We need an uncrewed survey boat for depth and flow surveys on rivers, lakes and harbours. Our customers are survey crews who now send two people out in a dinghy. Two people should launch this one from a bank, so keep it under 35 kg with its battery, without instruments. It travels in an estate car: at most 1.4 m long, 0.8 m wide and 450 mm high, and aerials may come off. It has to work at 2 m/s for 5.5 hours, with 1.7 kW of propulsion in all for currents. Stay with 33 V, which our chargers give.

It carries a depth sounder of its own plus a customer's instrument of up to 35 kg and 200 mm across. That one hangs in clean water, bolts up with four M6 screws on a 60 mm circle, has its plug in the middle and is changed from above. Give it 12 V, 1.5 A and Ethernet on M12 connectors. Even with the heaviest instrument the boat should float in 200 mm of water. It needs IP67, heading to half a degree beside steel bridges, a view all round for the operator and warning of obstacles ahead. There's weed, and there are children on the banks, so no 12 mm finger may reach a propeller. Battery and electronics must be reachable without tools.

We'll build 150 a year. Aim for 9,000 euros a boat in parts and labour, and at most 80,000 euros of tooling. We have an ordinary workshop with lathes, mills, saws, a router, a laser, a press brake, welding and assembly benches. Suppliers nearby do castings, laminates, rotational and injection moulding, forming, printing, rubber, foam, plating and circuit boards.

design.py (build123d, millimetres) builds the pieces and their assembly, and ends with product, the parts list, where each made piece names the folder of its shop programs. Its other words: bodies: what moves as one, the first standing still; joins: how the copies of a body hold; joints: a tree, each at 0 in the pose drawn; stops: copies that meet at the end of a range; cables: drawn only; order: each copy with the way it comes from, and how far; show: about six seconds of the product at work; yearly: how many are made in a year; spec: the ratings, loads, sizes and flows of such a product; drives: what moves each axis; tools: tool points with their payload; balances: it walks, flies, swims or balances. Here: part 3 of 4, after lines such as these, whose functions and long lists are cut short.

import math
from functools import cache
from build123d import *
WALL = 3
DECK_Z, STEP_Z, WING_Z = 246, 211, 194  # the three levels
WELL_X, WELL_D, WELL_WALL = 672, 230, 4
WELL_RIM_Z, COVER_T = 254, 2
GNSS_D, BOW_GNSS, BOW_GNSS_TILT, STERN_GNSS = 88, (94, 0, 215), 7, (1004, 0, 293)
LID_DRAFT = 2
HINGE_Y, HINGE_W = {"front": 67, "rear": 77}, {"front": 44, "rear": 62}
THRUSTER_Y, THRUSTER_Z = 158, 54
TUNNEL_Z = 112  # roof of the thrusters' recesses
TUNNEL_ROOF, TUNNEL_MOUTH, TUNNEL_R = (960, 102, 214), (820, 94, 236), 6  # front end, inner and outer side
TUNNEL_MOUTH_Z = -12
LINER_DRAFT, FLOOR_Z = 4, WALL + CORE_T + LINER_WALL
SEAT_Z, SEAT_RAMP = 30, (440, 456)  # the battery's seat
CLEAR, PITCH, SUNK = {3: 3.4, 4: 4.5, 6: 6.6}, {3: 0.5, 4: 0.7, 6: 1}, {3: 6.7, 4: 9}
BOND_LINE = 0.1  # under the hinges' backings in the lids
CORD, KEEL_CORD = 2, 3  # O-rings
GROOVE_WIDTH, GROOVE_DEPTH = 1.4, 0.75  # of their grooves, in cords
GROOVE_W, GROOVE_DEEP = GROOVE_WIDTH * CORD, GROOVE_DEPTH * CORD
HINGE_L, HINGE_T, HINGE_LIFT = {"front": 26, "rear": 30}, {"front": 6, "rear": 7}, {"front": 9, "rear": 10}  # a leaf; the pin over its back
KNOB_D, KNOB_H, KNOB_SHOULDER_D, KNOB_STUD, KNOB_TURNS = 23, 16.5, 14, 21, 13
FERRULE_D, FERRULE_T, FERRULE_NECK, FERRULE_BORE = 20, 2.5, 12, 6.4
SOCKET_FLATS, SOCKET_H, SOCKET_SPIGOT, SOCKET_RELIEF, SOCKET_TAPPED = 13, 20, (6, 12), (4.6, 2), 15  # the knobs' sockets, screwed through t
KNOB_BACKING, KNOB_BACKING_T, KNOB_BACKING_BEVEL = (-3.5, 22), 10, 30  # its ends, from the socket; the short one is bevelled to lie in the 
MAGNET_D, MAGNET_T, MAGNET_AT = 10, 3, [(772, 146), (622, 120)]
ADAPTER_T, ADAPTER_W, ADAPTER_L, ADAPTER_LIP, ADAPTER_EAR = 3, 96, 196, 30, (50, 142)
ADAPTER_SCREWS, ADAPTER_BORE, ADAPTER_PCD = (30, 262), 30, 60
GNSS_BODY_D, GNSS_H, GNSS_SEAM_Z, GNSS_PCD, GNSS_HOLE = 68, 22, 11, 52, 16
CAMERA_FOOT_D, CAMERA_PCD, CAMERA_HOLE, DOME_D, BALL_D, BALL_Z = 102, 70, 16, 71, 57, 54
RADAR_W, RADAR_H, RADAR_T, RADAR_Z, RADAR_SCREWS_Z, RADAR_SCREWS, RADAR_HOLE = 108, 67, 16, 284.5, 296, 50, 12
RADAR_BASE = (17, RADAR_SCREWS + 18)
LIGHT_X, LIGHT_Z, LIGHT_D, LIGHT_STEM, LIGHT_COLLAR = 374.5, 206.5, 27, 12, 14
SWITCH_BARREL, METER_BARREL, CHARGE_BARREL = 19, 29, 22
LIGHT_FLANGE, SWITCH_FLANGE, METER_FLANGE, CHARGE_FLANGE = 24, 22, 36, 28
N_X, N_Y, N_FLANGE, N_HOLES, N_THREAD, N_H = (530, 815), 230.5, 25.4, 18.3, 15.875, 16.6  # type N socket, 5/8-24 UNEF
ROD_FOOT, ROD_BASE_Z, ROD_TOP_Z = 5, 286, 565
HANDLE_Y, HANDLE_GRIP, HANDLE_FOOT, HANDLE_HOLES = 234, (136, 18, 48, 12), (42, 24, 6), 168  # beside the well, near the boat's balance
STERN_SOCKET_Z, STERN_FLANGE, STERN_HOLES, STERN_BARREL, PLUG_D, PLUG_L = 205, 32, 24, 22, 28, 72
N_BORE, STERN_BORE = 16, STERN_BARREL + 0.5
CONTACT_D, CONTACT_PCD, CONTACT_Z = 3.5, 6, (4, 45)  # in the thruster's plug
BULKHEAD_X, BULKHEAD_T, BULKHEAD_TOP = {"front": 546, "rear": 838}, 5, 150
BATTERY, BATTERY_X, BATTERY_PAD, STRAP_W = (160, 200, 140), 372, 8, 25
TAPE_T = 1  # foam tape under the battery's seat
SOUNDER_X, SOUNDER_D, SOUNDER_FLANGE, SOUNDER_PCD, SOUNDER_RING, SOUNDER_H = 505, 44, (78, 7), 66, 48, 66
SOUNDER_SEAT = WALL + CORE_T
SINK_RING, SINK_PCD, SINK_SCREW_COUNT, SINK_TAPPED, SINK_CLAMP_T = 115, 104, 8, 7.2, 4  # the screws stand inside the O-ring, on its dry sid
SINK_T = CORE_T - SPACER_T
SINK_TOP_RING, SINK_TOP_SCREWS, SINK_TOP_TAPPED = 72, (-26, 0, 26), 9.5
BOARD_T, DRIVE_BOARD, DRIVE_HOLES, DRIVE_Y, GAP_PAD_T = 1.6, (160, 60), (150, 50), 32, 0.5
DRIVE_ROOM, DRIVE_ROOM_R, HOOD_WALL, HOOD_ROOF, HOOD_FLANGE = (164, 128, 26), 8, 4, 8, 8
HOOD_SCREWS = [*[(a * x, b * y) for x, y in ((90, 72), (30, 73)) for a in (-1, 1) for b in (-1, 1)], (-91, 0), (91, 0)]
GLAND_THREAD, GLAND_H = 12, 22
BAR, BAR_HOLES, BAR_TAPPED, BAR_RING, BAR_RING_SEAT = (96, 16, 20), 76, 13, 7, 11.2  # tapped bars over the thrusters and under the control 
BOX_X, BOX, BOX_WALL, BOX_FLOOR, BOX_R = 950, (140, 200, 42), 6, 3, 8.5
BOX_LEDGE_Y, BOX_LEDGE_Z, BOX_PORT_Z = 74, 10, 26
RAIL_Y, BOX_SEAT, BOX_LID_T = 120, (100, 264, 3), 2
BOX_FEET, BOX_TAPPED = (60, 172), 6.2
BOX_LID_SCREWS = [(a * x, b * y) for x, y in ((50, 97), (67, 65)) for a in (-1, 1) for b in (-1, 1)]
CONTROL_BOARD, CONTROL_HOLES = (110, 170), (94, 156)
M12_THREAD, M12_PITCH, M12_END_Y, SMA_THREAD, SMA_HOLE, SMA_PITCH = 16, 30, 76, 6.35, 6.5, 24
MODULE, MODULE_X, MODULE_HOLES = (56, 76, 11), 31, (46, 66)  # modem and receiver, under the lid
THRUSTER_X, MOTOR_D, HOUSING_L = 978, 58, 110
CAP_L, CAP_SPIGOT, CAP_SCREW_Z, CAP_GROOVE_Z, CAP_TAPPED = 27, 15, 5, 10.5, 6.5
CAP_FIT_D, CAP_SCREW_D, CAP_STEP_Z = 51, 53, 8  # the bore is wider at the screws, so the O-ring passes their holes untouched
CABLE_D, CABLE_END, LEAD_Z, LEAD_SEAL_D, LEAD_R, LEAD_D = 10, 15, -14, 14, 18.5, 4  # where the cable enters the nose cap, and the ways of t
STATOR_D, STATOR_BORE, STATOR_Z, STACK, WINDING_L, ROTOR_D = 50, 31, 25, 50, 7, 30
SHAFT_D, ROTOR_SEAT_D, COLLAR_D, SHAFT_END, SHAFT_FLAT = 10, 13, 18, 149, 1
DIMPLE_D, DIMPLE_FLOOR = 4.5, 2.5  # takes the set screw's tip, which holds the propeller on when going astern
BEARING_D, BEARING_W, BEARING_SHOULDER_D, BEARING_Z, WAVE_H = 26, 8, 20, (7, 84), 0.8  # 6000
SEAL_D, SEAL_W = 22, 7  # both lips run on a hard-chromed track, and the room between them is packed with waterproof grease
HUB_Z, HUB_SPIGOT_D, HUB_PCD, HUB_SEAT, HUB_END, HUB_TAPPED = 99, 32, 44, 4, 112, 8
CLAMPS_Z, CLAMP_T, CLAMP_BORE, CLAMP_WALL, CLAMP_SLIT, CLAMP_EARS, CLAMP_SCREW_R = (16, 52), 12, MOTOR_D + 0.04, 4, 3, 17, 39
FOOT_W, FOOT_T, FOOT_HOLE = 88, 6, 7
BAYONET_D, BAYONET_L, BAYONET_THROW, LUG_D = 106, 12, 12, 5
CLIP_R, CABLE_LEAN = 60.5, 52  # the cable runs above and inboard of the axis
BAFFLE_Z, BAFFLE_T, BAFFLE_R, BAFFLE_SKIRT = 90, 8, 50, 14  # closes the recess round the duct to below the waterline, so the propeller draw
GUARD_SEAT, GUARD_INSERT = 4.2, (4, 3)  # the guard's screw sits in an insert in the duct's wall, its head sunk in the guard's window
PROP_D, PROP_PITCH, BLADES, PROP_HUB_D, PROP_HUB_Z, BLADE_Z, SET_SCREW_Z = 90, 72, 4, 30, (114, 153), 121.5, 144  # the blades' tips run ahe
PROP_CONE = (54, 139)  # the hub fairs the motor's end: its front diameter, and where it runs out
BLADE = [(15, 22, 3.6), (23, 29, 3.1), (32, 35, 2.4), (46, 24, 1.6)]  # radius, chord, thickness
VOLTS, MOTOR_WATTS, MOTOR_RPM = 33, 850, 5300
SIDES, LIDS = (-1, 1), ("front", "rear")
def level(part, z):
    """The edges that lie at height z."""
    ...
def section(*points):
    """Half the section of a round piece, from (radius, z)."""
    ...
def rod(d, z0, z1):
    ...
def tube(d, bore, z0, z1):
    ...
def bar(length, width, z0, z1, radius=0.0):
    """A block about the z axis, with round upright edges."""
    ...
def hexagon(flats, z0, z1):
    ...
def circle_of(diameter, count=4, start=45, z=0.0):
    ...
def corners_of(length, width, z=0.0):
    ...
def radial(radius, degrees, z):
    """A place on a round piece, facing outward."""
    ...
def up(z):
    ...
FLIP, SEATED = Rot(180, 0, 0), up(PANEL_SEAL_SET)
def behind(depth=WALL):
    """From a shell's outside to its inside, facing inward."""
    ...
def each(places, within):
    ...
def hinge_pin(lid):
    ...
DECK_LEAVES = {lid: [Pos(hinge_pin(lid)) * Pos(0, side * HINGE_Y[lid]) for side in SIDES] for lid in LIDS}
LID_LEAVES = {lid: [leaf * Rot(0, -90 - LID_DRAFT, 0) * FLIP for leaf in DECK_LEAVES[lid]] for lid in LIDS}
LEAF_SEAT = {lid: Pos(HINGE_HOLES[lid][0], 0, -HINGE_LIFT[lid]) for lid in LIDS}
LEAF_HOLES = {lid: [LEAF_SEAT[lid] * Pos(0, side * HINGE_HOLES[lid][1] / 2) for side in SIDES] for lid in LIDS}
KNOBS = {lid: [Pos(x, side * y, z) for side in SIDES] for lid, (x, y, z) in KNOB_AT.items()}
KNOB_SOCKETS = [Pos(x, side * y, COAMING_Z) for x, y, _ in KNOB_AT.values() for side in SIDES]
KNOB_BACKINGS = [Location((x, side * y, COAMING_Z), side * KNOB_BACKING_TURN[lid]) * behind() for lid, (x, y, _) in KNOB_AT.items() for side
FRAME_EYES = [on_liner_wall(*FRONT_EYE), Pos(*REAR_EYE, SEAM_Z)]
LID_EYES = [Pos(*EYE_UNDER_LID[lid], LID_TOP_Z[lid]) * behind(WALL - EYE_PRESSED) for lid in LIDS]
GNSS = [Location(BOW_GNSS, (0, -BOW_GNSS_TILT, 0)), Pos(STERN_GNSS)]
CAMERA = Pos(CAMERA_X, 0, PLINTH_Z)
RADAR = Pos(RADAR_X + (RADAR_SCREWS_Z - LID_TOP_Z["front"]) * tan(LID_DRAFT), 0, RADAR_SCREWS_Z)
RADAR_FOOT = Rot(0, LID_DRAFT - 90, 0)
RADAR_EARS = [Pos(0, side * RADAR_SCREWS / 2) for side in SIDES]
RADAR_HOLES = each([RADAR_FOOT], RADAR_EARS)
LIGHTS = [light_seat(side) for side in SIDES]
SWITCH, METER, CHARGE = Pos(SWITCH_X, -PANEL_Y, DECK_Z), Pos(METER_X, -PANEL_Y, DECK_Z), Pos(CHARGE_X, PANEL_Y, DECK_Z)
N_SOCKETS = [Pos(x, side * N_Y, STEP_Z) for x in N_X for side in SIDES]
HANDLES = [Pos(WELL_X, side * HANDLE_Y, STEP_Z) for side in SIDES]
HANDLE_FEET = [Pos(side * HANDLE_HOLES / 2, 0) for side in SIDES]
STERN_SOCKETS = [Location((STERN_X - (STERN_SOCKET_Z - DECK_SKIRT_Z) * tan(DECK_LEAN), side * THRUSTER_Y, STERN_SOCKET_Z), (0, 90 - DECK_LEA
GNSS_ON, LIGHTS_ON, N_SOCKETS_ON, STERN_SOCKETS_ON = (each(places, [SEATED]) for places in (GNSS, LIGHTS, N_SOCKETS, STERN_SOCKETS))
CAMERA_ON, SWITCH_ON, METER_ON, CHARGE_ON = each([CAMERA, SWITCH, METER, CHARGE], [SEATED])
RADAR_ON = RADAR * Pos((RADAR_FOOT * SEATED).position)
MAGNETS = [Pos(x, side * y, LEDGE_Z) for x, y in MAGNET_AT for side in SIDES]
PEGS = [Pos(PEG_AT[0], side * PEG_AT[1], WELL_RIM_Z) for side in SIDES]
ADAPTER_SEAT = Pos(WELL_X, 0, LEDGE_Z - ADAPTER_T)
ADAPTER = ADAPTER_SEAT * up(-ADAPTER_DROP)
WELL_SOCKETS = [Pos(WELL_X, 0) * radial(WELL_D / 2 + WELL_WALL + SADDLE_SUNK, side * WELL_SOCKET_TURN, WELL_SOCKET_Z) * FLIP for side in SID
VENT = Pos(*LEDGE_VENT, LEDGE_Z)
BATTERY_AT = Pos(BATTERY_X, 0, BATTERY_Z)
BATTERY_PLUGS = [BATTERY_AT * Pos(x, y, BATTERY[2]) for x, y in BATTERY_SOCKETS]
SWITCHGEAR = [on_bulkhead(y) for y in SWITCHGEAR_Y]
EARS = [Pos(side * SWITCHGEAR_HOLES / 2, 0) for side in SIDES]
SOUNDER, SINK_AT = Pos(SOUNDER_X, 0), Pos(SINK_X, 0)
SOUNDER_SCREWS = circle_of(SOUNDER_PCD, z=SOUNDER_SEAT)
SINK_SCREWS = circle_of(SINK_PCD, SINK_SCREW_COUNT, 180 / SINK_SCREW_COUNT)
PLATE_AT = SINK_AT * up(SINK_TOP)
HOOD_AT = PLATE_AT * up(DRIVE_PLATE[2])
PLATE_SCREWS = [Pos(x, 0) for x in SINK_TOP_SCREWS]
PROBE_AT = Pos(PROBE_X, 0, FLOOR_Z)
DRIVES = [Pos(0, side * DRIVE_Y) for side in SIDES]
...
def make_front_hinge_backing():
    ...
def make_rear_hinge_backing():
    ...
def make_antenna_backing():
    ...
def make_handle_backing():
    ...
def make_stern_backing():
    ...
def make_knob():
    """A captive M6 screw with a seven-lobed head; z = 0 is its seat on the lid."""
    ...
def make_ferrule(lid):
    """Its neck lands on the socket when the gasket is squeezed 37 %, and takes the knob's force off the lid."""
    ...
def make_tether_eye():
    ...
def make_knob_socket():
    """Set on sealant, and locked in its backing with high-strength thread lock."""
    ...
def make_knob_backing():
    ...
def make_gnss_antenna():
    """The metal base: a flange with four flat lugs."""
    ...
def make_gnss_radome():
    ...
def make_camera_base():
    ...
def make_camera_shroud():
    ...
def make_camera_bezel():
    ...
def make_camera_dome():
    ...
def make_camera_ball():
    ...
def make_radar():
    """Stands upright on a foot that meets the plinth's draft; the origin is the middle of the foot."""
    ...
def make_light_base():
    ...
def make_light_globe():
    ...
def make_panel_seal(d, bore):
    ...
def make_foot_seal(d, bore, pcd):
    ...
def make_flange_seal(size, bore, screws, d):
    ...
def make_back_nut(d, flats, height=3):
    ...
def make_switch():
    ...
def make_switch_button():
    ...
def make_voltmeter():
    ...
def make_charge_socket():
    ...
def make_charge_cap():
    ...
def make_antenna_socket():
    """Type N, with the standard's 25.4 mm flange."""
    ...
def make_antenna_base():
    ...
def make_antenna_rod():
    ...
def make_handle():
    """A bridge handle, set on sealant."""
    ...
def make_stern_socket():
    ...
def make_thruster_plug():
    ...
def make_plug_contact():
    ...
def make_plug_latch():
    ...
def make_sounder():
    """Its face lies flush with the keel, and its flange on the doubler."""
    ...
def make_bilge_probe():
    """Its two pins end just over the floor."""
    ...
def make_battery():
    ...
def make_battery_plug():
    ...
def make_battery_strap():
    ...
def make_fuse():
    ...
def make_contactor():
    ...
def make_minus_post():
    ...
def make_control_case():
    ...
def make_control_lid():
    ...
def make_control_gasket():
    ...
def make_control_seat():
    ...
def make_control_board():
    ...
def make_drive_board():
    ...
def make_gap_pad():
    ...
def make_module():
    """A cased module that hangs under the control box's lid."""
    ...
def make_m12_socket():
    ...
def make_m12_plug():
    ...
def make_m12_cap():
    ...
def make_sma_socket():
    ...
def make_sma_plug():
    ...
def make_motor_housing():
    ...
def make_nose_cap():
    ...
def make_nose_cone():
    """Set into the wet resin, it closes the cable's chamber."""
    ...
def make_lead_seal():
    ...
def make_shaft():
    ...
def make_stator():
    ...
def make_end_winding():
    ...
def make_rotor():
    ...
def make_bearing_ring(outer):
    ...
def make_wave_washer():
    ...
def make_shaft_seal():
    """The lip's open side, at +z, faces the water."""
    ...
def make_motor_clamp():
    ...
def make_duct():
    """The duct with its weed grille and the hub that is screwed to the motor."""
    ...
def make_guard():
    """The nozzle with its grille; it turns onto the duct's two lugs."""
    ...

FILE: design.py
def make_guard_insert():
    with BuildPart() as insert:
        add(tube(GUARD_INSERT[0], 3, 0, -GUARD_INSERT[1]))
    return insert.part


def make_baffle():
    """The starboard recess's section, less the duct and a keyhole for the cable; +x is up."""
    def sides(z):
        share = (TUNNEL_Z - z) / (TUNNEL_Z - TUNNEL_MOUTH_Z)
        return [(z - THRUSTER_Z, THRUSTER_Y - roof - (mouth - roof) * share) for roof, mouth in zip(TUNNEL_ROOF[1:], TUNNEL_MOUTH[1:])]
    with BuildPart() as baffle:
        with BuildSketch() as plate:
            Polygon(*sides(THRUSTER_Z - BAFFLE_SKIRT)[::-1], *sides(TUNNEL_Z), align=None)
            fillet(plate.vertices().group_by(Axis.X)[-1], TUNNEL_R)
            Circle(BAFFLE_R, mode=Mode.SUBTRACT)
            Rectangle(BAFFLE_R, 2 * BAFFLE_R, align=(Align.MAX, Align.CENTER), mode=Mode.SUBTRACT)
            with PolarLocations(CLIP_R, 1, CABLE_LEAN):
                Circle(CABLE_D / 2, mode=Mode.SUBTRACT)
                Rectangle(2 * CABLE_D, CABLE_D - 3, align=(Align.MAX, Align.CENTER), mode=Mode.SUBTRACT)
        extrude(amount=BAFFLE_T, dir=(0, 0, 1))
    return baffle.part


def make_right_propeller():
    front, tail = PROP_HUB_Z
    with BuildPart() as blade:
        for radius, chord, thickness in BLADE:
            with BuildSketch(Plane((radius, 0, BLADE_Z), x_dir=(0, 2 * math.pi * radius, PROP_PITCH), z_dir=(1, 0, 0))):
                SlotOverall(chord, thickness)
        loft()
        add(rod(PROP_D, front, tail), mode=Mode.INTERSECT)
    with BuildPart() as propeller:
        revolve(section((0, front), (PROP_CONE[0] / 2, front), (PROP_CONE[0] / 2, front + 1.5), (PROP_HUB_D / 2, PROP_CONE[1]), (PROP_HUB_D / 2, tail), (0, tail)), Axis.Z)
        fillet(level(propeller, tail), 5)
        add([Rot(0, 0, 45 + 360 * k / BLADES) * blade.part for k in range(BLADES)])
        add(rod(SHAFT_D + 0.2, front, SHAFT_END).cut(Pos(SHAFT_D - SHAFT_FLAT + 0.1, 0) * bar(SHAFT_D, SHAFT_D, front + 1, tail)), mode=Mode.SUBTRACT)
        add([radial(0, 0, SET_SCREW_Z) * rod(d, start, PROP_HUB_D) for d, start in ((4.3, 0), (5, PROP_HUB_D / 2 - 6.5))], mode=Mode.SUBTRACT)
    return propeller.part


def make_left_propeller():
    with BuildPart() as propeller:
        add(make_right_propeller())
        mirror(about=Plane.XZ, mode=Mode.REPLACE)
    return propeller.part


# ---------------------------------------------------------------- standard parts

def screw(d, length, head, key, top):
    tip = 0.6 * PITCH[d] + 0.06
    with BuildPart() as bolt:
        revolve(section((0, -length), (d / 2 - tip, -length), (d / 2, tip - length), *head, (0, top)), Axis.Z)
        add(hexagon(key, top - 0.45 * d, top), mode=Mode.SUBTRACT)
    return bolt.part


def make_button_screw(d, length):
    r, h, key = {3: (2.85, 1.65, 2), 4: (3.8, 2.2, 2.5)}[d]
    return screw(d, length, [(d / 2, 0), (r, 0), (r, 0.15 * h), (0.9 * r, 0.45 * h), (0.7 * r, 0.8 * h), (0.45 * r, h)], key, h)


def make_sunk_screw(d, length):
    return screw(d, length, [(d / 2, (d - SUNK[d]) / 2), (SUNK[d] / 2, 0)], {3: 2, 4: 2.5}[d], 0)


def make_cap_screw(d, length):
    r, key = {3: (2.75, 2.5), 4: (3.5, 3), 6: (5, 5)}[d]
    return screw(d, length, [(d / 2, 0), (r, 0), (r, 0.9 * d), (0.9 * r, d)], key, d)


def make_set_screw(d, length):
    return screw(d, length, [(d / 2, 0)], d / 2, 0)


def make_insert():
    with BuildPart() as insert:
        add(tube(5, 4, 0, -6))
    return insert.part


def make_magnet():
    with BuildPart() as magnet:
        add(rod(MAGNET_D, 0, MAGNET_T))
    return magnet.part


def make_o_ring(bore, cord=CORD):
    with BuildPart() as ring:
        Torus((bore + cord) / 2, cord / 2)
    return ring.part


def make_gland():
    with BuildPart() as gland:
        revolve(section((0, -8), (GLAND_THREAD / 2, -8), (GLAND_THREAD / 2, 5.5), (8.35, 5.5), (8.35, 16), (6, GLAND_H), (0, GLAND_H)), Axis.Z)
        add(hexagon(15, 0, 3.5))
        Hole(7 / 2)
    return gland.part


if __name__ == "__main__":
    UPRIGHT = Rot(90, 90, 0)  # a bulkhead's outline is drawn in y and z
    HINGE_SCREWS = [place * up(HINGE_T[lid]) for lid in LIDS for place in each(DECK_LEAVES[lid] + LID_LEAVES[lid], LEAF_HOLES[lid])]
    SENSOR_SCREWS = each(GNSS, circle_of(GNSS_PCD)) + each([CAMERA], circle_of(CAMERA_PCD)) + each([RADAR], RADAR_HOLES)
    SOCKET_SCREWS = each(N_SOCKETS_ON, corners_of(N_HOLES, N_HOLES, 2)) + each(STERN_SOCKETS_ON, corners_of(STERN_HOLES, STERN_HOLES, 3))
    MODULE_SCREWS = each([BOX_LID_AT], each(MODULES, corners_of(*MODULE_HOLES, BOX_LID_T)))
    BOX_SCREWS = each(MODULE_SCREWS, [SEATED]) + [BOX_LID_AT * Pos(x, y, BOX_LID_T) for x, y in BOX_LID_SCREWS]
    BACKINGS = {lid: each(DECK_LEAVES[lid], [LEAF_SEAT[lid] * behind()]) + each(LID_LEAVES[lid], [LEAF_SEAT[lid] * behind(WALL + BOND_LINE)]) for lid in LIDS}

    front_leaves, rear_leaves = ([make_hinge_leaf(lid, inner) for inner in (False, True)] for lid in LIDS)
    front_backing, rear_backing, antenna_backing, stern_backing = make_front_hinge_backing(), make_rear_hinge_backing(), make_antenna_backing(), make_stern_backing()
    tapped_bar, knob_backing, battery_pad, knob_socket, magnet, insert = make_tapped_bar(), make_knob_backing(), make_battery_pad(), make_knob_socket(), make_magnet(), make_insert()
    knob, tether_eye, gnss_antenna, antenna_socket, stern_socket, thruster_plug = make_knob(), make_tether_eye(), make_gnss_antenna(), make_antenna_socket(), make_stern_socket(), make_thruster_plug()
    housing, nose_cap, shaft, stator, end_winding, rotor, duct, guard = make_motor_housing(), make_nose_cap(), make_shaft(), make_stator(), make_end_winding(), make_rotor(), make_duct(), make_guard()
    motor_clamp, tapped_strip, saddle, peg, baffle, nose_cone, gland = make_motor_clamp(), make_tapped_strip(), make_socket_saddle(), make_cover_peg(), make_baffle(), make_nose_cone(), make_gland()
    drive_board, module, m12_socket, m12_plug, sma_socket, sma_plug = make_drive_board(), make_module(), make_m12_socket(), make_m12_plug(), make_sma_socket(), make_sma_plug()

    assembly = Compound(children=[
        Location() * make_hull(),  # Hull-1
        Location() * make_liner(),  # Liner-1
        Location() * make_deck(),  # Deck-1
        Location() * make_bumper(),  # Bumper-1
        Location() * make_bow_bumper(),  # Bow bumper-1
        Location() * make_foam_core(),  # Foam core-1
        up(WALL) * make_keel_doubler(),  # Keel doubler-1
        SINK_AT * up(SINK_T + WALL) * make_keel_spacer(),  # Keel spacer-1
        *[place * baffle for place in BAFFLES],  # Tunnel baffle
        *[place * tapped_bar for place in ROOF_BARS + RAILS],  # Tapped bar
        *[place * up(-GROOVE_DEEP / 2) * make_o_ring(BAR_RING) for place in each(ROOF_BARS, BAR_ENDS)],  # Bar O-ring
        Pos(BULKHEAD_X["front"], 0) * UPRIGHT * make_front_bulkhead(),  # Front bulkhead-1
        Pos(BULKHEAD_X["rear"], 0) * UPRIGHT * make_rear_bulkhead(),  # Rear bulkhead-1
        Pos(WELL_X, 0) * make_well_tube(),  # Well tube-1
        Location() * make_well_ledge(),  # Well ledge-1
        VENT * make_vent(),  # Vent membrane-1
        *[place * saddle for place in WELL_SOCKETS],  # Socket saddle
        *[ADAPTER_SEAT * place * insert for place in corners_of(*ADAPTER_SCREWS)],  # Ledge insert
        ADAPTER * make_adapter(),  # Instrument adapter-1
        *[ADAPTER_SEAT * place * make_button_screw(4, 8) for place in corners_of(*ADAPTER_SCREWS, ADAPTER_T)],  # Adapter screw
        up(WELL_RIM_Z) * make_well_cover(),  # Well cover-1
        *[place * up(z) * magnet for z in (-MAGNET_T, 0) for place in MAGNETS],  # Cover magnet
        *[place * peg for place in PEGS],  # Cover peg
        Location() * make_front_lid(),  # Front lid-1
        Location() * make_rear_lid(),  # Rear lid-1
        up(DECK_Z) * make_front_gasket(),  # Front hatch gasket-1
        up(DECK_Z) * make_rear_gasket(),  # Rear hatch gasket-1
        *[place * front_leaves[0] for place in DECK_LEAVES["front"]],  # Front hinge deck leaf
        *[place * front_leaves[1] for place in LID_LEAVES["front"]],  # Front hinge lid leaf

        *[place * make_hinge_pin("front") for place in DECK_LEAVES["front"]],  # Front hinge pin
        *[place * rear_leaves[0] for place in DECK_LEAVES["rear"]],  # Rear hinge deck leaf
        *[place * rear_leaves[1] for place in LID_LEAVES["rear"]],  # Rear hinge lid leaf
        *[place * make_hinge_pin("rear") for place in DECK_LEAVES["rear"]],  # Rear hinge pin
        *[place * front_backing for place in BACKINGS["front"]],  # Front hinge backing
        *[place * rear_backing for place in BACKINGS["rear"]],  # Rear hinge backing
        *[place * make_sunk_screw(4, 16) for place in HINGE_SCREWS],  # Hinge screw
        *[place * knob_socket for place in KNOB_SOCKETS],  # Knob socket
        *[place * knob_backing for place in KNOB_BACKINGS],  # Knob backing
        *[place * make_ferrule("front") for place in KNOBS["front"]],  # Front knob ferrule
        *[place * make_ferrule("rear") for place in KNOBS["rear"]],  # Rear knob ferrule
        *[place * up(FERRULE_T) * make_panel_seal(KNOB_SHOULDER_D, FERRULE_BORE) for lid in LIDS for place in KNOBS[lid]],  # Knob seal
        *[place * knob for lid in LIDS for place in KNOBS[lid]],  # Knob
        *[place * tether_eye for place in FRAME_EYES + LID_EYES],  # Tether eye
        *[place * gnss_antenna for place in GNSS_ON],  # GNSS antenna
        *[place * make_gnss_radome() for place in GNSS_ON],  # GNSS radome
        *[place * make_foot_seal(GNSS_D, GNSS_HOLE, GNSS_PCD) for place in GNSS],  # GNSS gasket
        CAMERA_ON * make_camera_base(),  # Camera base-1
        CAMERA_ON * make_camera_shroud(),  # Camera shroud-1
        CAMERA_ON * make_camera_bezel(),  # Camera bezel-1
        CAMERA_ON * make_camera_dome(),  # Camera dome-1
        CAMERA_ON * make_camera_ball(),  # Camera ball-1
        CAMERA * make_foot_seal(CAMERA_FOOT_D, CAMERA_HOLE, CAMERA_PCD),  # Camera gasket-1
        RADAR_ON * make_radar(),  # Radar-1
        RADAR * RADAR_FOOT * make_flange_seal(RADAR_BASE, RADAR_HOLE, RADAR_EARS, 4),  # Radar seal-1
        *[place * behind() * make_panel_seal(8, 4) for place in SENSOR_SCREWS],  # Sealing washer
        *[place * behind() * SEATED * make_button_screw(4, 10) for place in SENSOR_SCREWS],  # Sensor screw
        *[place * make_light_base() for place in LIGHTS_ON],  # Navigation light
        *[place * make_light_globe() for place in LIGHTS_ON],  # Light globe
        *[place * make_panel_seal(LIGHT_FLANGE, LIGHT_STEM) for place in LIGHTS],  # Light seal
        *[place * behind() * make_back_nut(LIGHT_STEM, 17) for place in LIGHTS],  # Light nut
        SWITCH_ON * make_switch(),  # Power switch-1
        SWITCH_ON * make_switch_button(),  # Power button-1
        SWITCH * make_panel_seal(SWITCH_FLANGE, SWITCH_BARREL),  # Switch seal-1
        SWITCH * behind() * make_back_nut(SWITCH_BARREL, 22),  # Switch nut-1
        METER_ON * make_voltmeter(),  # Voltmeter-1
        METER * make_panel_seal(METER_FLANGE, METER_BARREL),  # Voltmeter seal-1
        METER * behind() * make_back_nut(METER_BARREL, 34),  # Voltmeter nut-1
        CHARGE_ON * make_charge_socket(),  # Charge socket-1
        CHARGE_ON * make_charge_cap(),  # Charge cap-1
        CHARGE * make_panel_seal(CHARGE_FLANGE, CHARGE_BARREL),  # Charge socket seal-1
        CHARGE * behind() * make_back_nut(CHARGE_BARREL, 27),  # Charge socket nut-1
        *[place * antenna_socket for place in N_SOCKETS_ON[:2]],  # Radio socket
        *[place * antenna_socket for place in N_SOCKETS_ON[2:]],  # Antenna socket
        *[place * make_flange_seal((N_FLANGE, N_FLANGE), N_BORE, corners_of(N_HOLES, N_HOLES), 3) for place in N_SOCKETS],  # Antenna seal
        *[place * behind() * antenna_backing for place in N_SOCKETS],  # Antenna backing
        *[place * make_antenna_base() for place in N_SOCKETS_ON[2:]],  # Rod antenna base
        *[place * make_antenna_rod() for place in N_SOCKETS_ON[2:]],  # Rod antenna
        *[place * make_handle() for place in HANDLES],  # Handle
        *[place * behind() * make_handle_backing() for place in each(HANDLES, HANDLE_FEET)],  # Handle backing
        *[place * up(HANDLE_FOOT[2]) * make_cap_screw(6, 16) for place in each(HANDLES, HANDLE_FEET)],  # Handle screw
        *[place * stern_socket for place in STERN_SOCKETS_ON],  # Thruster socket
        *[place * make_flange_seal((STERN_FLANGE, STERN_FLANGE), STERN_BORE, corners_of(STERN_HOLES, STERN_HOLES), 3) for place in STERN_SOCKETS],  # Stern seal
        *[place * behind() * stern_backing for place in STERN_SOCKETS],  # Stern backing
        *[place * thruster_plug for place in STERN_SOCKETS_ON],  # Thruster plug
        *[place * make_plug_contact() for place in each(STERN_SOCKETS_ON, circle_of(CONTACT_PCD, 3))],  # Thruster plug contact
        *[place * make_plug_latch() for place in STERN_SOCKETS_ON],  # Thruster plug latch
        *[place * make_button_screw(3, 10) for place in SOCKET_SCREWS],  # Socket screw
        *[Pos(BATTERY_X + side * 35, 0, SEAT_Z) * make_seat_tape() for side in SIDES],  # Seat tape
        Pos(BATTERY_X, 0, SEAT_Z + TAPE_T) * make_battery_seat(),  # Battery seat-1
        *[BATTERY_AT * Pos(side * 45, 0, -BATTERY_PAD) * battery_pad for side in SIDES],  # Battery pad
        BATTERY_AT * make_battery(),  # Battery-1
        BATTERY_AT * make_battery_strap(),  # Battery strap-1
        *[place * make_battery_plug() for place in BATTERY_PLUGS],  # Battery plug
        SWITCHGEAR[0] * make_fuse(),  # Main fuse-1
        SWITCHGEAR[1] * make_contactor(),  # Contactor-1
        SWITCHGEAR[2] * make_minus_post(),  # Minus post-1
        SWITCHGEAR[3] * make_fuse(),  # Charge fuse-1
        *[place * make_fuse() for place in SWITCHGEAR[4:]],  # Drive fuse
        *[place * up(5) * make_button_screw(4, 16) for place in each(SWITCHGEAR, EARS)],  # Switchgear screw
        *[place * behind(BULKHEAD_T) * tapped_strip for place in SWITCHGEAR],  # Tapped strip
        SOUNDER * make_sounder(),  # Echo sounder-1
        SOUNDER * up(SOUNDER_SEAT + GROOVE_DEEP / 2) * make_o_ring(SOUNDER_RING),  # Sounder O-ring-1
        *[SOUNDER * place * insert for place in SOUNDER_SCREWS],  # Sounder insert
        *[SOUNDER * place * up(SOUNDER_FLANGE[1]) * make_button_screw(4, 12) for place in SOUNDER_SCREWS],  # Sounder screw
        PROBE_AT * make_bilge_probe(),  # Bilge probe-1
        SINK_AT * make_heat_sink(),  # Heat sink-1
        SINK_AT * up(SINK_T - GROOVE_DEPTH * KEEL_CORD / 2) * make_o_ring(SINK_RING, KEEL_CORD),  # Keel O-ring-1
        SINK_AT * up(FLOOR_Z) * make_sink_clamp(),  # Heat sink clamp-1
        *[SINK_AT * place * up(FLOOR_Z + SINK_CLAMP_T) * make_button_screw(4, 16) for place in SINK_SCREWS],  # Keel screw with nylon patch
        PLATE_AT * up(-GROOVE_DEEP / 2) * make_o_ring(SINK_TOP_RING),  # Plate O-ring-1
        PLATE_AT * make_drive_plate(),  # Drive plate-1
        *[HOOD_AT * place * make_sunk_screw(4, 16) for place in PLATE_SCREWS],  # Plate screw
        *[HOOD_AT * place * make_gap_pad() for place in DRIVES],  # Thermal pad
        *[place * drive_board for place in DRIVE_BOARDS],  # Motor drive board
        *[place * up(BOARD_T) * make_button_screw(3, 6) for place in each(DRIVE_BOARDS, DRIVE_SCREWS)],  # Drive screw
        HOOD_AT * up(-GROOVE_DEEP / 2) * make_hood_ring(),  # Hood O-ring-1
        HOOD_AT * make_drive_hood(),  # Drive hood-1
        *[HOOD_AT * Pos(x, y, HOOD_FLANGE) * make_button_screw(4, 16) for x, y in HOOD_SCREWS],  # Hood screw
        *[HOOD_AT * place * gland for place in GLANDS],  # Cable gland
        BOX_AT * up(-BOX_SEAT[2]) * make_control_seat(),  # Control seat-1
        *[place * up(BOX_SEAT[2]) * make_cap_screw(6, 12) for place in each(RAILS, BAR_ENDS)],  # Seat screw with thread lock
        BOX_AT * make_control_case(),  # Control case-1
        *[BOX_AT * place * behind(BOX_SEAT[2]) * make_button_screw(4, 8) for place in corners_of(*BOX_FEET)],  # Case screw with thread lock
        BOX_AT * up(BOX_LEDGE_Z) * make_control_board(),  # Control board-1
        *[BOX_AT * place * make_button_screw(3, 6) for place in corners_of(*CONTROL_HOLES, BOX_LEDGE_Z + BOARD_T)],  # Board screw
        BOX_AT * up(BOX[2]) * make_control_gasket(),  # Control gasket-1
        BOX_LID_AT * make_control_lid(),  # Control lid-1
        BOX_LID_AT * MODULES[0] * module,  # Radio modem-1
        BOX_LID_AT * MODULES[1] * module,  # GNSS receiver-1
        *[place * make_panel_seal(6, 3) for place in MODULE_SCREWS],  # Module washer
        *[place * make_button_screw(3, 8) for place in BOX_SCREWS],  # Box screw with thread lock
        *[place * m12_socket for place in [*each([BOX_AT], M12_PORTS[:-1]), WELL_SOCKETS[1]]],  # M12 socket
        *[place * m12_socket for place in (BOX_AT * M12_PORTS[-1], WELL_SOCKETS[0])],  # Network socket
        *[place * make_m12_cap() for place in WELL_SOCKETS],  # Socket cap
        *[BOX_AT * place * m12_plug for place in M12_PORTS[:-1]],  # M12 plug
        BOX_AT * M12_PORTS[-1] * m12_plug,  # Network plug-1
        *[BOX_AT * place * sma_socket for place in SMA_PORTS],  # SMA socket
        *[BOX_AT * place * make_back_nut(SMA_THREAD, 8, 2) for place in SMA_PORTS],  # SMA nut
        *[BOX_AT * place * sma_plug for place in SMA_PORTS],  # SMA plug
        *[place * housing for place in MOTORS],  # Motor housing
        *[place * nose_cap for place in MOTORS],  # Nose cap
        *[place * up(-CAP_L) * nose_cone for place in MOTORS],  # Nose cone
        *[place * up(CAP_GROOVE_Z + GROOVE_W / 2) * make_o_ring(CAP_FIT_D - CORD - GROOVE_DEEP) for place in MOTORS],  # Cap O-ring
        *[place * make_sunk_screw(3, 8) for place in each(MOTORS, CAP_SCREWS)],  # Cap screw
        *[place * LEAD_IN * make_lead_seal() for place in MOTORS],  # Cable seal
        *[place * up(STATOR_Z) * stator for place in MOTORS],  # Motor stator
        *[place * end_winding for place in each(MOTORS, [up(STATOR_Z) * FLIP, up(STATOR_Z + STACK)])],  # Motor winding
        *[place * up(STATOR_Z) * rotor for place in THRUSTERS],  # Motor rotor
        *[place * shaft for place in THRUSTERS],  # Propeller shaft
        *[place * up(z) * make_bearing_ring(True) for place in THRUSTERS for z in BEARING_Z],  # Bearing 2RS outer ring
        *[place * up(z) * make_bearing_ring(False) for place in THRUSTERS for z in BEARING_Z],  # Bearing 2RS inner ring
        *[place * up(BEARING_Z[1] + BEARING_W) * make_wave_washer() for place in THRUSTERS],  # Wave washer
        *[place * up(HOUSING_L - k * SEAL_W) * make_shaft_seal() for place in THRUSTERS for k in (2, 1)],  # Shaft seal
        *[place * up(z) * motor_clamp for place in THRUSTERS for z in CLAMPS_Z],  # Motor clamp
        *[place * up(z) * CLAMP_SCREW * make_cap_screw(4, 16) for place in THRUSTERS for z in CLAMPS_Z],  # Clamp screw
        *[place * duct for place in MOTORS],  # Duct
        *[place * make_cap_screw(4, 10) for place in each(MOTORS, circle_of(HUB_PCD, start=0, z=HUB_Z + HUB_SEAT))],  # Hub screw
        THRUSTERS[0] * make_left_propeller(),  # Port propeller-1
        THRUSTERS[1] * make_right_propeller(),  # Starboard propeller-1
        *[place * radial(PROP_HUB_D / 2 - 0.5, 0, SET_SCREW_Z) * insert for place in THRUSTERS],  # Propeller insert
        *[place * radial(DIMPLE_FLOOR + 12, 0, SET_SCREW_Z) * make_set_screw(4, 12) for place in THRUSTERS],  # Propeller set screw
        *[place * guard for place in MOTORS],  # Propeller guard
        *[motor * place * make_guard_insert() for motor, place in zip(MOTORS, GUARD_SCREWS)],  # Guard insert
        *[motor * place * make_cap_screw(3, 5) for motor, place in zip(MOTORS, GUARD_SCREWS)],  # Guard screw
        *[place * up(FOOT_T) * make_cap_screw(6, 20) for place in ROOF_HOLES],  # Thruster screw
    ])


# ---------------------------------------------------------------- product

def copies(name, *numbers):
    """Copies by their numbers; two numbers give the run between them."""
    return [f"{name}-{k}" for k in (range(numbers[0], numbers[1] + 1) if len(numbers) == 2 else numbers or (1,))]


def point(place, z=0.0, x=0.0, y=0.0):
    return [round(v, 3) for v in (place * Pos(x, y, z)).position]


def way(place, sign=1):
    return [round(sign * v, 6) for v in Plane(place).z_dir]


def thread(male, d, pitch, z0, z1, place=Location()):
    return {"male": male, "d": d, "pitch": pitch, "from": point(place, z0), "to": point(place, z1)}


def blind(d, depth, places):
    return [thread(False, d, PITCH[d], 0, depth, place) for place in places]


def made(folder, material, finish):
    return {"folder": folder, "material": material, "finish": finish}


def unit(name, material, finish, grams, *threads):
    return {"bought": name, "material": material, "finish": finish, "grams": grams, **({"threads": list(threads)} if threads else {})}


def seal(name, grams):
    return unit(name, "rubber EPDM", "black rubber", grams)


def o_ring(bore, cord=CORD):
    return {"bought": f"ORING {bore}x{cord}", "material": "rubber EPDM"}


def stainless(code, finish="stainless steel"):
    return {"bought": code, "material": "stainless steel 316", "finish": finish}


def put(names, direction=None, travel=30):
    return {"put": names, **({"from": direction, "travel": travel} if direction else {})}


def wound(names):
    return {"put": names, "in_place": "wound"}


UP, DOWN, AFT, AHEAD = [0, 0, 1], [0, 0, -1], [1, 0, 0], [-1, 0, 0]
YELLOW, GREY, BLACK = "#f7bc35 plastic", "#4a4a4c plastic", "black plastic"
ALUMINIUM, SHEET, STEEL = "aluminium 6061-T6", "aluminium 5052-H32", "stainless steel 316"
HINGES = {"front": "torque hinge 44 x 52, 3 N m, for M4", "rear": "torque hinge 62 x 60, 2 N m, for M4"}
CAPTIVE = "captive panel screw M6 with lobed knob and ferrule"
GNSS_UNIT = "multi-band GNSS antenna 5 V, IP67, flange mount"
DOME_CAMERA = "pan dome camera 12 V 6 W, IP67, with geared stepper motor and encoder"
LAMP = "LED navigation light 12 V 1 W, IP67, M12 stem"
BUTTON = "latching push switch for a 19 mm hole, 48 V 5 A, IP67, lit"
N_TYPE = "type N flange socket 25.4 mm, IP67"
GAUGE = "round panel voltmeter 5 to 48 V, IP67, 29 mm hole"
INLET = "charge socket, 2 poles, 48 V 20 A, IP67, with cap"
WHIP = "glass-fibre rod antenna 2.4 GHz, type N plug"
POWER_PLUG = "sealed cable plug, 3 poles, 60 V 45 A, IP68, keyed"
COAX_SOCKET = "SMA bulkhead socket with pigtail"
M12_THREADS = thread(True, M12_THREAD, 1.5, 0, -10), thread(False, 12, 1, 4, -5)
MOTOR = "frameless brushless motor 50 x 50, bore 13, 850 W, 1.55 N m, wound for 5300 rpm at 24 V, sensorless"

# Every screw but the knobs carries a nylon patch, or thread lock where it touches no ASA; only some names say so
# The thrusters' stainless screws go into their aluminium with a barrier paste, and the boat is rinsed after each trip
# A bought unit is listed with its main material, and a plug with the thread of its coupling ring
PIECES = {
    "Hull": made("hull", "ASA", GREY),
    "Liner": made("liner", "ASA", GREY),
    "Deck": made("deck", "ASA", YELLOW),
    "Front lid": made("front_lid", "ASA", YELLOW),
    "Rear lid": made("rear_lid", "ASA", YELLOW),
    "Bumper": unit("EPDM edge profile 17 x 20, cut to length", "rubber EPDM", "#3a3a3c rubber", 520),
    "Bow bumper": unit("EPDM edge profile 20 x 24, cut to length", "rubber EPDM", "#3a3a3c rubber", 210),
    "Foam core": made("foam_core", "foam", "#e6d9a8 foam"),
    "Keel doubler": made("keel_doubler", "ASA", GREY),
    "Keel spacer": made("keel_spacer", "ASA", GREY),
    "Tunnel baffle": made("baffle", "rubber EPDM", "black rubber"),
    "Tapped bar": made("tapped_bar", ALUMINIUM, "anodised aluminium"),
    "Bar O-ring": o_ring(BAR_RING),
    "Front bulkhead": made("front_bulkhead", "ASA", GREY),
    "Rear bulkhead": made("rear_bulkhead", "ASA", GREY),
    "Well tube": made("well_tube", "ASA", GREY),
    "Well ledge": made("well_ledge", "ASA", GREY),
    "Socket saddle": made("socket_saddle", "ASA", GREY),
    "Vent membrane": unit("self-adhesive vent 19 mm, membrane on a polyester carrier, IP67", "PET", "white plastic", 0.1),
    "Ledge insert": {"bought": "INSERT M4x6"},
    "Instrument adapter": made("adapter", SHEET, "anodised aluminium"),
    "Adapter screw": stainless("ISO7380 M4x8"),
    "Well cover": made("well_cover", SHEET, "anodised aluminium"),
    "Cover magnet": {"bought": "MAGNET 10x3"},
    "Cover peg": made("cover_peg", ALUMINIUM, "anodised aluminium"),
    "Front hatch gasket": made("front_gasket", "foam", "black foam"),
    "Rear hatch gasket": made("rear_gasket", "foam", "black foam"),
    **{f"{lid.title()} hinge {part}": unit(HINGES[lid], material, finish, round(grams * HINGE_W[lid]))
       for lid in LIDS for part, material, finish, grams in (("deck leaf", "PA6-GF30", BLACK, 0.3), ("lid leaf", "PA6-GF30", BLACK, 0.3), ("pin", STEEL, "stainless steel", 0.16))},
    "Front hinge backing": made("front_hinge_backing", ALUMINIUM, "anodised aluminium"),
    "Rear hinge backing": made("rear_hinge_backing", ALUMINIUM, "anodised aluminium"),
    "Hinge screw": stainless("ISO10642 M4x16", "blackened steel"),
    "Knob socket": {**made("knob_socket", STEEL, "stainless steel"), "threads": [thread(True, 6, 1, -SOCKET_RELIEF[1], -SOCKET_SPIGOT[1])]},
    "Knob backing": {**made("knob_backing", ALUMINIUM, "anodised aluminium"), "threads": [thread(False, 6, 1, 0, KNOB_BACKING_T)]},
    "Front knob ferrule": unit(CAPTIVE, STEEL, "chrome", 11),
    "Rear knob ferrule": unit(CAPTIVE, STEEL, "chrome", 14),
    "Knob seal": seal("sealing washer 6.4 x 14 x 1", 0.15),
    "Knob": unit(CAPTIVE, STEEL, BLACK, 12, thread(True, 6, 1, -5, -KNOB_STUD)),
    "Tether eye": unit("glue-on rubber patch 40 mm with a steel ring, 1 kN", "rubber CR", "black rubber", 5),
    "GNSS antenna": unit(GNSS_UNIT, "aluminium A380", "#dcdce0 paint", 150, *blind(4, 8.5, circle_of(GNSS_PCD))),
    "GNSS radome": unit(GNSS_UNIT, "ASA", "white plastic", 30),
    "GNSS gasket": seal("flange gasket of the GNSS antenna", 6.6),
    "Camera base": unit(DOME_CAMERA, "aluminium A380", "#c8c8cc paint", 380, *blind(4, 9, circle_of(CAMERA_PCD))),
    "Camera shroud": unit(DOME_CAMERA, "ASA", BLACK, 90),
    "Camera bezel": unit(DOME_CAMERA, "ASA", "white plastic", 20),
    "Camera dome": unit(DOME_CAMERA, "PC", "clear", 20),
    "Camera ball": unit(DOME_CAMERA, "ABS", "#2c2c2e plastic", 110),
    "Camera gasket": seal("foot gasket of the camera", 9),
    "Radar": unit("millimetre-wave radar 77 GHz, 12 V 2.5 W, IP67", "PBT-GF30", "#48484a plastic", 150, *blind(4, 9, RADAR_HOLES)),
    "Radar seal": seal("foot gasket of the radar", 1.2),
    "Sealing washer": seal("sealing washer 4 x 8 x 1", 0.05),
    "Sensor screw": stainless("ISO7380 M4x10"),
    "Navigation light": unit(LAMP, STEEL, "chrome", 30, thread(True, LIGHT_STEM, 1, 0, -14)),
    "Light globe": unit(LAMP, "PC", "white plastic", 5),
    "Light seal": seal("panel seal 12 x 24 x 1", 0.4),
    "Light nut": unit(LAMP, STEEL, "stainless steel", 3, thread(False, LIGHT_STEM, 1, 0, 3)),
    "Power switch": unit(BUTTON, "stainless steel 304", "stainless steel", 22, thread(True, SWITCH_BARREL, 1, 0, -16)),
    "Power button": unit(BUTTON, "stainless steel 304", "#cdbff0 plastic", 3.6),
    "Switch seal": seal("panel seal 19 x 22 x 1", 0.1),
    "Switch nut": unit(BUTTON, "nickel brass", "nickel", 4.2, thread(False, SWITCH_BARREL, 1, 0, 3)),
    "Voltmeter": unit(GAUGE, "PC", BLACK, 22, thread(True, METER_BARREL, 1.5, 0, -20)),
    "Voltmeter seal": seal("panel seal 29 x 36 x 1", 0.4),
    "Voltmeter nut": unit(GAUGE, "PA6", BLACK, 2, thread(False, METER_BARREL, 1.5, 0, 3)),
    "Charge socket": unit(INLET, "PA6-GF30", "#30343c plastic", 24, thread(True, CHARGE_BARREL, 1, 0, -16), thread(True, CHARGE_BARREL, 1, 6, 14)),
    "Charge cap": unit(INLET, "PC", "#1f6fe0 plastic", 4, thread(False, CHARGE_BARREL, 1, 6, 14.5)),
    "Charge socket seal": seal("panel seal 22 x 28 x 1", 0.25),
    "Charge socket nut": unit(INLET, "PA6", BLACK, 2, thread(False, CHARGE_BARREL, 1, 0, 3)),
    "Radio socket": unit(N_TYPE, "nickel brass", "nickel", 35),
    "Antenna socket": unit(N_TYPE, "nickel brass", "nickel", 35, thread(True, N_THREAD, 1.058, 7, N_H - 2)),
    "Antenna seal": seal("flange gasket 25.4 mm for type N", 0.45),
    "Antenna backing": made("antenna_backing", ALUMINIUM, "anodised aluminium"),
    "Rod antenna base": unit(WHIP, "nickel brass", "#2a2823 paint", 70, thread(False, N_THREAD, 1.058, ROD_FOOT, N_H)),
    "Rod antenna": unit(WHIP, "glass fibre", "#77777b plastic", 70),
    "Handle": unit("bridge handle, holes 168 mm apart, for M6, 1 kN", "PA6-GF30", BLACK, 65),
    "Handle backing": made("handle_backing", ALUMINIUM, "anodised aluminium"),
    "Handle screw": stainless("ISO4762 M6x16"),
    "Thruster socket": unit("sealed flange socket, 3 poles, 60 V 45 A, IP68", STEEL, "stainless steel", 60, thread(True, STERN_BARREL, 1, 5, 15)),
    "Stern seal": seal("flange gasket 32 mm", 0.65),
    "Stern backing": made("stern_backing", ALUMINIUM, "anodised aluminium"),
    "Thruster plug": unit(POWER_PLUG, "PA6-GF30", BLACK, 60, thread(False, STERN_BARREL, 1, 5, 15)),
    "Thruster plug contact": unit(POWER_PLUG, "brass", "gold", 3.3),
    "Thruster plug latch": unit(POWER_PLUG, STEEL, "stainless steel", 6),
    "Socket screw": stainless("ISO7380 M3x10", "blackened steel"),
    "Seat tape": unit("double-sided acrylic foam tape 50 x 1, cut to length", "foam", "grey foam", 7),
    "Battery seat": made("battery_seat", SHEET, "anodised aluminium"),
    "Battery pad": made("battery_pad", "rubber EPDM", "black rubber"),
    "Battery": unit("lithium-ion battery pack 8S, 33 V 50 Ah, 100 A, with protection board and thermistor", "PC-ABS", "#25282c plastic", 7600),
    "Battery strap": unit("webbing strap 25 mm with cam buckle", "fabric", "black fabric", 60),
    "Battery plug": unit("battery plug, right-angled, 2 poles, 100 A, keyed, anti-spark", "PA6", "#d8501e plastic", 35),
    "Main fuse": unit("MIDI fuse 58 V 100 A and 5 A auxiliary fuse in their holder, M6 studs", "PA6-GF30", BLACK, 60),
    "Contactor": unit("sealed contactor 100 A, coil 12 V 3 W, M6 studs", "PA6-GF30", BLACK, 190),
    "Minus post": unit("bus bar 100 A, three M6 studs", "PA6-GF30", BLACK, 60),
    "Charge fuse": unit("blade fuse 58 V 15 A in its holder, M6 studs", "PA6-GF30", BLACK, 50),
    "Drive fuse": unit("MIDI fuse 58 V 50 A in its holder, M6 studs", "PA6-GF30", BLACK, 50),
    "Switchgear screw": stainless("ISO7380 M4x16"),
    "Tapped strip": made("tapped_strip", ALUMINIUM, "anodised aluminium"),
    "Echo sounder": unit("echo sounder 200 kHz, 12 V 5 W, RS232, through-hull", STEEL, "#303032 plastic", 750),
    "Sounder O-ring": o_ring(SOUNDER_RING),
    "Sounder insert": {"bought": "INSERT M4x6"},
    "Sounder screw": stainless("ISO7380 M4x12"),
    "Bilge probe": unit("water probe, two stainless pins, potted, with lead", "ABS", BLACK, 7),
    "Heat sink": made("heat_sink", ALUMINIUM, "anodised aluminium"),
    "Keel O-ring": o_ring(SINK_RING, KEEL_CORD),
    "Heat sink clamp": made("sink_clamp", SHEET, "anodised aluminium"),
    "Keel screw with nylon patch": stainless("ISO7380 M4x16"),
    "Plate O-ring": o_ring(SINK_TOP_RING),
    "Drive plate": made("drive_plate", ALUMINIUM, "anodised aluminium"),
    "Plate screw": stainless("ISO10642 M4x16"),
    "Thermal pad": unit("thermal pad 160 x 60 x 0.5, 6 W/mK, die-cut", "silicone", "#8fa6b8 rubber", 14),
    "Motor drive board": made("drive_board", "FR4", "green"),
    "Drive screw": stainless("ISO7380 M3x6"),
    "Hood O-ring": seal("O-ring 185 x 2, laid in its groove", 2.1),
    "Drive hood": made("drive_hood", "ABS V0", BLACK),
    "Hood screw": stainless("ISO7380 M4x16"),
    "Cable gland": {"bought": "GLAND M12"},
    "Control seat": made("control_seat", SHEET, "anodised aluminium"),
    "Seat screw with thread lock": stainless("ISO4762 M6x12"),
    "Control case": made("control_case", ALUMINIUM, "anodised aluminium"),
    "Case screw with thread lock": stainless("ISO7380 M4x8"),
    "Control board": made("control_board", "FR4", "green"),
    "Board screw": stainless("ISO7380 M3x6"),
    "Control gasket": made("control_gasket", "rubber EPDM", "black rubber"),
    "Control lid": made("control_lid", SHEET, "anodised aluminium"),
    "GNSS receiver": unit("dual-antenna RTK GNSS receiver module 5 V 2 W", "aluminium 6063-T6", "aluminium", 70, *blind(3, -7, corners_of(*MODULE_HOLES))),
    "Radio modem": unit("4G, network bridge and data radio module 12 V 8 W, nano SIM", "aluminium 6063-T6", "aluminium", 90, *blind(3, -7, corners_of(*MODULE_HOLES))),
    "Module washer": seal("sealing washer 3 x 6 x 1", 0.03),
    "Box screw with thread lock": stainless("ISO7380 M3x8"),
    "M12 socket": unit("panel socket M12 A, 5 pins, 60 V 4 A, with leads, M16 thread", "nickel brass", "nickel", 18, *M12_THREADS),
    "Network socket": unit("panel socket M12 D, 4 pins, Ethernet, with leads, M16 thread", "nickel brass", "nickel", 18, *M12_THREADS),
    "Socket cap": unit("sealing cap M12, IP67", "PA6", BLACK, 2, thread(True, 12, 1, 4, -4)),
    "M12 plug": unit("shielded cable plug M12 A, 5 pins, 60 V 4 A", "nickel brass", "nickel", 26, thread(True, 12, 1, 4, -4)),
    "Network plug": unit("shielded cable plug M12 D, 4 pins, Ethernet", "nickel brass", "nickel", 26, thread(True, 12, 1, 4, -4)),
    "SMA socket": unit(COAX_SOCKET, "brass", "gold", 4, thread(True, SMA_THREAD, 0.706, -BOX_WALL, 9)),
    "SMA nut": unit(COAX_SOCKET, "brass", "gold", 0.5, thread(False, SMA_THREAD, 0.706, 0, 2)),
    "SMA plug": unit("SMA cable plug", "brass", "gold", 4, thread(False, SMA_THREAD, 0.706, 4, 9)),
    "Motor housing": made("motor_housing", ALUMINIUM, "black anodised aluminium"),
    "Nose cap": made("nose_cap", ALUMINIUM, "black anodised aluminium"),
    "Nose cone": made("nose_cone", "PA12", BLACK),
    "Cap O-ring": {"bought": f"ORING {CAP_FIT_D - CORD - GROOVE_DEEP}x2", "material": "rubber NBR"},
    "Cap screw": stainless("ISO10642 M3x8"),
    "Cable seal": unit("rubber sealing insert 14 mm for 10 mm cable", "rubber EPDM", "black rubber", 1),
    "Motor stator": unit(MOTOR, "laminated silicon steel", "steel", 430),
    "Motor winding": unit(MOTOR, "copper, potted", "copper", 40),
    "Motor rotor": unit(MOTOR, "steel ring with neodymium magnets", "nickel", 230),
    "Propeller shaft": made("shaft", STEEL, "stainless steel"),
    "Bearing 2RS outer ring": {"bought": "BEARING 6000"},
    "Bearing 2RS inner ring": {"bought": "BEARING 6000"},
    "Wave washer": {**unit("wave spring washer for bearing 6000, 25.6 x 21.4 x 0.3, 40 N", "spring steel", "bright steel", 0.365), "flexible": True},
    "Shaft seal": unit("rotary shaft seal 10 x 22 x 7, type A, FKM, stainless spring", "rubber FKM", "black rubber", 4.6),
    "Motor clamp": made("motor_clamp", ALUMINIUM, "black anodised aluminium"),
    "Clamp screw": stainless("ISO4762 M4x16"),
    "Duct": made("duct", "PP-GF30", BLACK),
    "Hub screw": stainless("ISO4762 M4x10"),
    "Port propeller": made("left_propeller", "PA12", BLACK),
    "Starboard propeller": made("right_propeller", "PA12", BLACK),
    "Propeller insert": {"bought": "INSERT M4x6"},
    "Propeller set screw": stainless("ISO4026 M4x12"),
    "Propeller guard": made("guard", "PP-GF30", BLACK),
    "Guard insert": unit("heat-set insert M3 x 3", "brass", "gold", 0.14, thread(False, 3, 0.5, 0, -GUARD_INSERT[1])),
    "Guard screw": stainless("ISO4762 M3x5"),
    "Thruster screw": stainless("ISO4762 M6x20"),
}

PAIR = (1, 2)
SHAFTS = dict(zip(PAIR, ("port", "starboard")))
KNOB_NAMES = [f"{lid} {side} knob" for lid in LIDS for side in SHAFTS.values()]
CAMERA_CASE = ["Camera base-1", "Camera shroud-1", "Camera bezel-1", "Camera dome-1"]
ON_LID = {"front": [*CAMERA_CASE, "Camera gasket-1", "Radar-1", "Radar seal-1", *copies("Sealing washer", 9, 14), *copies("Sensor screw", 9, 14)], "rear": ["GNSS antenna-2", "GNSS radome-2", "GNSS gasket-2", *copies("Sealing washer", 5, 8), *copies("Sensor screw", 5, 8)]}
HATCH_RANGE = {lid: round(90 + LID_DRAFT + 2 * math.degrees(math.atan((HINGE_LIFT[lid] - HINGE_T[lid]) / HINGE_L[lid])), 1) for lid in LIDS}
PROP_TORQUE = round(MOTOR_WATTS / (MOTOR_RPM * math.pi / 30), 2)

BODIES = {
    "frame": ["Hull-1"],
    **{f"{lid} hatch": [f"{lid.title()} lid-1", *ON_LID[lid], *copies(f"{lid.title()} hinge lid leaf", 1, 2), *copies(f"{lid.title()} hinge backing", 3, 4),
                        *copies("Hinge screw", 8 * k + 5, 8 * k + 8), *copies(f"{lid.title()} knob ferrule", 1, 2), *copies("Knob seal", 2 * k + 1, 2 * k + 2), f"Tether eye-{k + 3}"]
       for k, lid in enumerate(LIDS)},
    **{name: [f"Knob-{k}"] for k, name in enumerate(KNOB_NAMES, 1)},
    "camera ball": ["Camera ball-1"],
    "power button": ["Power button-1"],
    **{f"{side} shaft": [f"Propeller shaft-{k}", f"Motor rotor-{k}", *copies("Bearing 2RS inner ring", 2 * k - 1, 2 * k), f"{side.title()} propeller-1", f"Propeller insert-{k}", f"Propeller set screw-{k}"]
       for k, side in SHAFTS.items()},
}


def joined(names, other, how):
    return [[name, other, how] for name in names]


JOINS = [
    *joined(["Liner-1", "Well tube-1", "Bumper-1", "Bow bumper-1", "Foam core-1", "Keel doubler-1", "Keel spacer-1", *copies("Tunnel baffle", 1, 2), *copies("Tapped bar", 1, 4)], "Hull-1", "glue"),
    *joined(["Deck-1", "Well tube-1", "Foam core-1", "Keel doubler-1", "Keel spacer-1", "Bilge probe-1", "Front bulkhead-1", "Rear bulkhead-1", *copies("Seat tape", 1, 2), *copies("Tapped bar", 5, 6), *copies("Tether eye", 1, 2)], "Liner-1", "glue"),
    *joined(["Keel doubler-1", *copies("Socket saddle", 1, 2)], "Well tube-1", "glue"),
    *joined(copies("Tapped strip", 1, len(SWITCHGEAR)), "Front bulkhead-1", "glue"),
    *joined(["Well ledge-1", "Bumper-1", "Bow bumper-1", "Front hatch gasket-1", "Rear hatch gasket-1", *copies("Knob backing", 1, 4), *copies("Handle backing", 1, 4), *copies("Antenna backing", 1, 4),
             *copies("Stern backing", 1, 2), *copies("Front hinge backing", 1, 2), *copies("Rear hinge backing", 1, 2)], "Deck-1", "glue"),
    *joined(["Well tube-1", "Vent membrane-1", *copies("Cover magnet", 1, 4)], "Well ledge-1", "glue"),
    *joined(copies("Ledge insert", 1, 4), "Well ledge-1", "press"),  # knurled and set hot, like the propellers' inserts
    *joined(copies("Sounder insert", 1, 4), "Keel doubler-1", "press"),
    *joined([*copies("Cover magnet", 5, 8), *copies("Cover peg", 1, 2)], "Well cover-1", "glue"),
    *[[f"Cover magnet-{k}", f"Cover magnet-{k + 4}", "magnet"] for k in range(1, 5)],
    *[join for k, lid in enumerate(LIDS) for join in joined([*copies(f"{lid.title()} hinge backing", 3, 4), *copies(f"{lid.title()} knob ferrule", 1, 2), f"Tether eye-{k + 3}"], f"{lid.title()} lid-1", "glue")],
    *[[f"{part}-{k}", f"{base}-{k}", "glue"] for part, base in (("Rod antenna", "Rod antenna base"), ("Light globe", "Navigation light")) for k in PAIR],  # as sold
    *joined([*copies("Battery pad", 1, 2), *copies("Seat tape", 1, 2)], "Battery seat-1", "glue"),
    *joined(["Battery-1", "Battery seat-1"], "Battery strap-1", "tie"),  # drawn tight in its cam buckle
    *joined(copies("Battery plug", 1, 2), "Battery-1", "press"),  # pushed home and latched, and pulled by hand for transport
    *[join for k, side in SHAFTS.items() for join in (
        [f"Motor stator-{k}", f"Motor housing-{k}", "glue"], [f"Motor rotor-{k}", f"Propeller shaft-{k}", "glue"], [f"Cable seal-{k}", f"Nose cap-{k}", "press"],
        [f"Nose cone-{k}", f"Nose cap-{k}", "glue"], [f"Propeller insert-{k}", f"{side.title()} propeller-1", "press"],
        *joined(copies("Bearing 2RS inner ring", 2 * k - 1, 2 * k), f"Propeller shaft-{k}", "press"),
        *joined(copies("Shaft seal", 2 * k - 1, 2 * k), f"Motor housing-{k}", "press"),  # their rubber rim is sold 0.2 mm over the 22 drawn
        *joined(copies("Motor clamp", 2 * k - 1, 2 * k), f"Motor housing-{k}", "clamp"),
        [f"Guard insert-{k}", f"Duct-{k}", "press"])],
]

JOINTS = [
    *[{"name": f"{side} propeller", "type": "hinge", "on": "frame", "moves": f"{side} shaft", "at": point(THRUSTERS[k - 1], BEARING_Z[1]), "axis": AFT} for k, side in SHAFTS.items()],
    *[{"name": f"{lid} hatch", "type": "hinge", "on": "frame", "moves": f"{lid} hatch", "at": list(hinge_pin(lid)), "axis": [0, 1, 0], "range": [0, HATCH_RANGE[lid]],
       "after": {name: 360 * KNOB_TURNS for name in KNOB_NAMES if name.startswith(lid)},
       "holds_by": [f"{lid.title()} hinge deck leaf-1", f"{lid.title()} hinge lid leaf-1"]} for lid in LIDS],
    # A knob's thread runs in the deck's socket and comes out of it; the knob stays captive in the lid's ferrule, so its joint stands on the hatch
    *[{"name": name, "type": "screw", "on": f"{name.split()[0]} hatch", "moves": name, "at": point(place), "axis": UP, "pitch": 1, "range": [0, 360 * KNOB_TURNS], "comes_out": True}
      for name, place in zip(KNOB_NAMES, KNOBS["front"] + KNOBS["rear"])],
    {"name": "camera pan", "type": "hinge", "on": "front hatch", "moves": "camera ball", "at": point(CAMERA_ON, 18), "axis": UP, "range": [-180, 180]},
    {"name": "power switch", "type": "slide", "on": "frame", "moves": "power button", "at": point(SWITCH_ON, 2), "axis": DOWN, "range": [0, 2.5]},
]


def sealed_screws(first, last, direction):
    return put(copies("Sealing washer", first, last), direction, 15), put(copies("Sensor screw", first, last), direction, 15)


def thruster_steps(k):
    """Built aside: rotor, motor, duct, propeller, guard. The lip seals go over the shaft's flat on a fitting sleeve."""
    front, rear, side, motor = 2 * k - 1, 2 * k, SHAFTS[k], MOTORS[k - 1]
    return [
        {"group": f"{side} rotor", "steps": [
            put([f"Propeller shaft-{k}"]), put([f"Motor rotor-{k}"], AHEAD, 80),
            put([f"Bearing 2RS inner ring-{front}", f"Bearing 2RS outer ring-{front}"], AHEAD, 15), put([f"Bearing 2RS inner ring-{rear}", f"Bearing 2RS outer ring-{rear}"], AFT, 70)]},
        {"group": f"{side} nose", "steps": [put([f"Nose cap-{k}"]), put([f"Cap O-ring-{k}"], AFT, 10), put([f"Cable seal-{k}"], way(motor * LEAD_IN), 10)]},
        {"group": f"{side} propeller", "steps": [put([f"{side.title()} propeller-1"]), put([f"Propeller insert-{k}"], UP, 10)]},
        {"group": f"{side} thruster", "steps": [
            put([f"Motor housing-{k}"]), put([f"Motor stator-{k}", f"Motor winding-{front}", f"Motor winding-{rear}"], AHEAD, 90), put([f"Wave washer-{k}"], AHEAD, 100),
            put([f"@{side} rotor"], AHEAD, 160), put([f"Shaft seal-{front}"], AFT, 65), put([f"Shaft seal-{rear}"], AFT, 60), put([f"@{side} nose"], AHEAD, 20),
            *[put([f"Cap screw-{3 * k - 2 + n}"], way(motor * place), 12) for n, place in enumerate(CAP_SCREWS)], put([f"Nose cone-{k}"], AHEAD, 10),
            put([f"Motor clamp-{front}"], AFT, 150), put([f"Motor clamp-{rear}"], AFT, 110), put(copies("Clamp screw", front, rear), way(THRUSTERS[k - 1] * CLAMP_SCREW), 20),
            put([f"Duct-{k}"], AFT, 80), put([f"Guard insert-{k}"], way(motor * GUARD_SCREWS[k - 1]), 10), put(copies("Hub screw", 4 * k - 3, 4 * k), AFT, 50), put([f"@{side} propeller"], AFT, 45), put([f"Propeller set screw-{k}"], UP, 15),
            {**put([f"Propeller guard-{k}"], AFT, 30), "turn": {"at": point(motor), "axis": AFT, "angle": round(math.degrees(2 * BAYONET_THROW / (BAYONET_D - 4)), 1)}},
            put([f"Guard screw-{k}"], way(motor * GUARD_SCREWS[k - 1]), 10)]},
        put([f"Tunnel baffle-{k}"], DOWN, 120), put([f"@{side} thruster"], DOWN, 120), put(copies("Thruster screw", 4 * k - 3, 4 * k), DOWN, 25),
        put([f"Thruster plug-{k}", f"Thruster plug latch-{k}", *copies("Thruster plug contact", 3 * k - 2, 3 * k)], way(STERN_SOCKETS[k - 1]), 15),
    ]
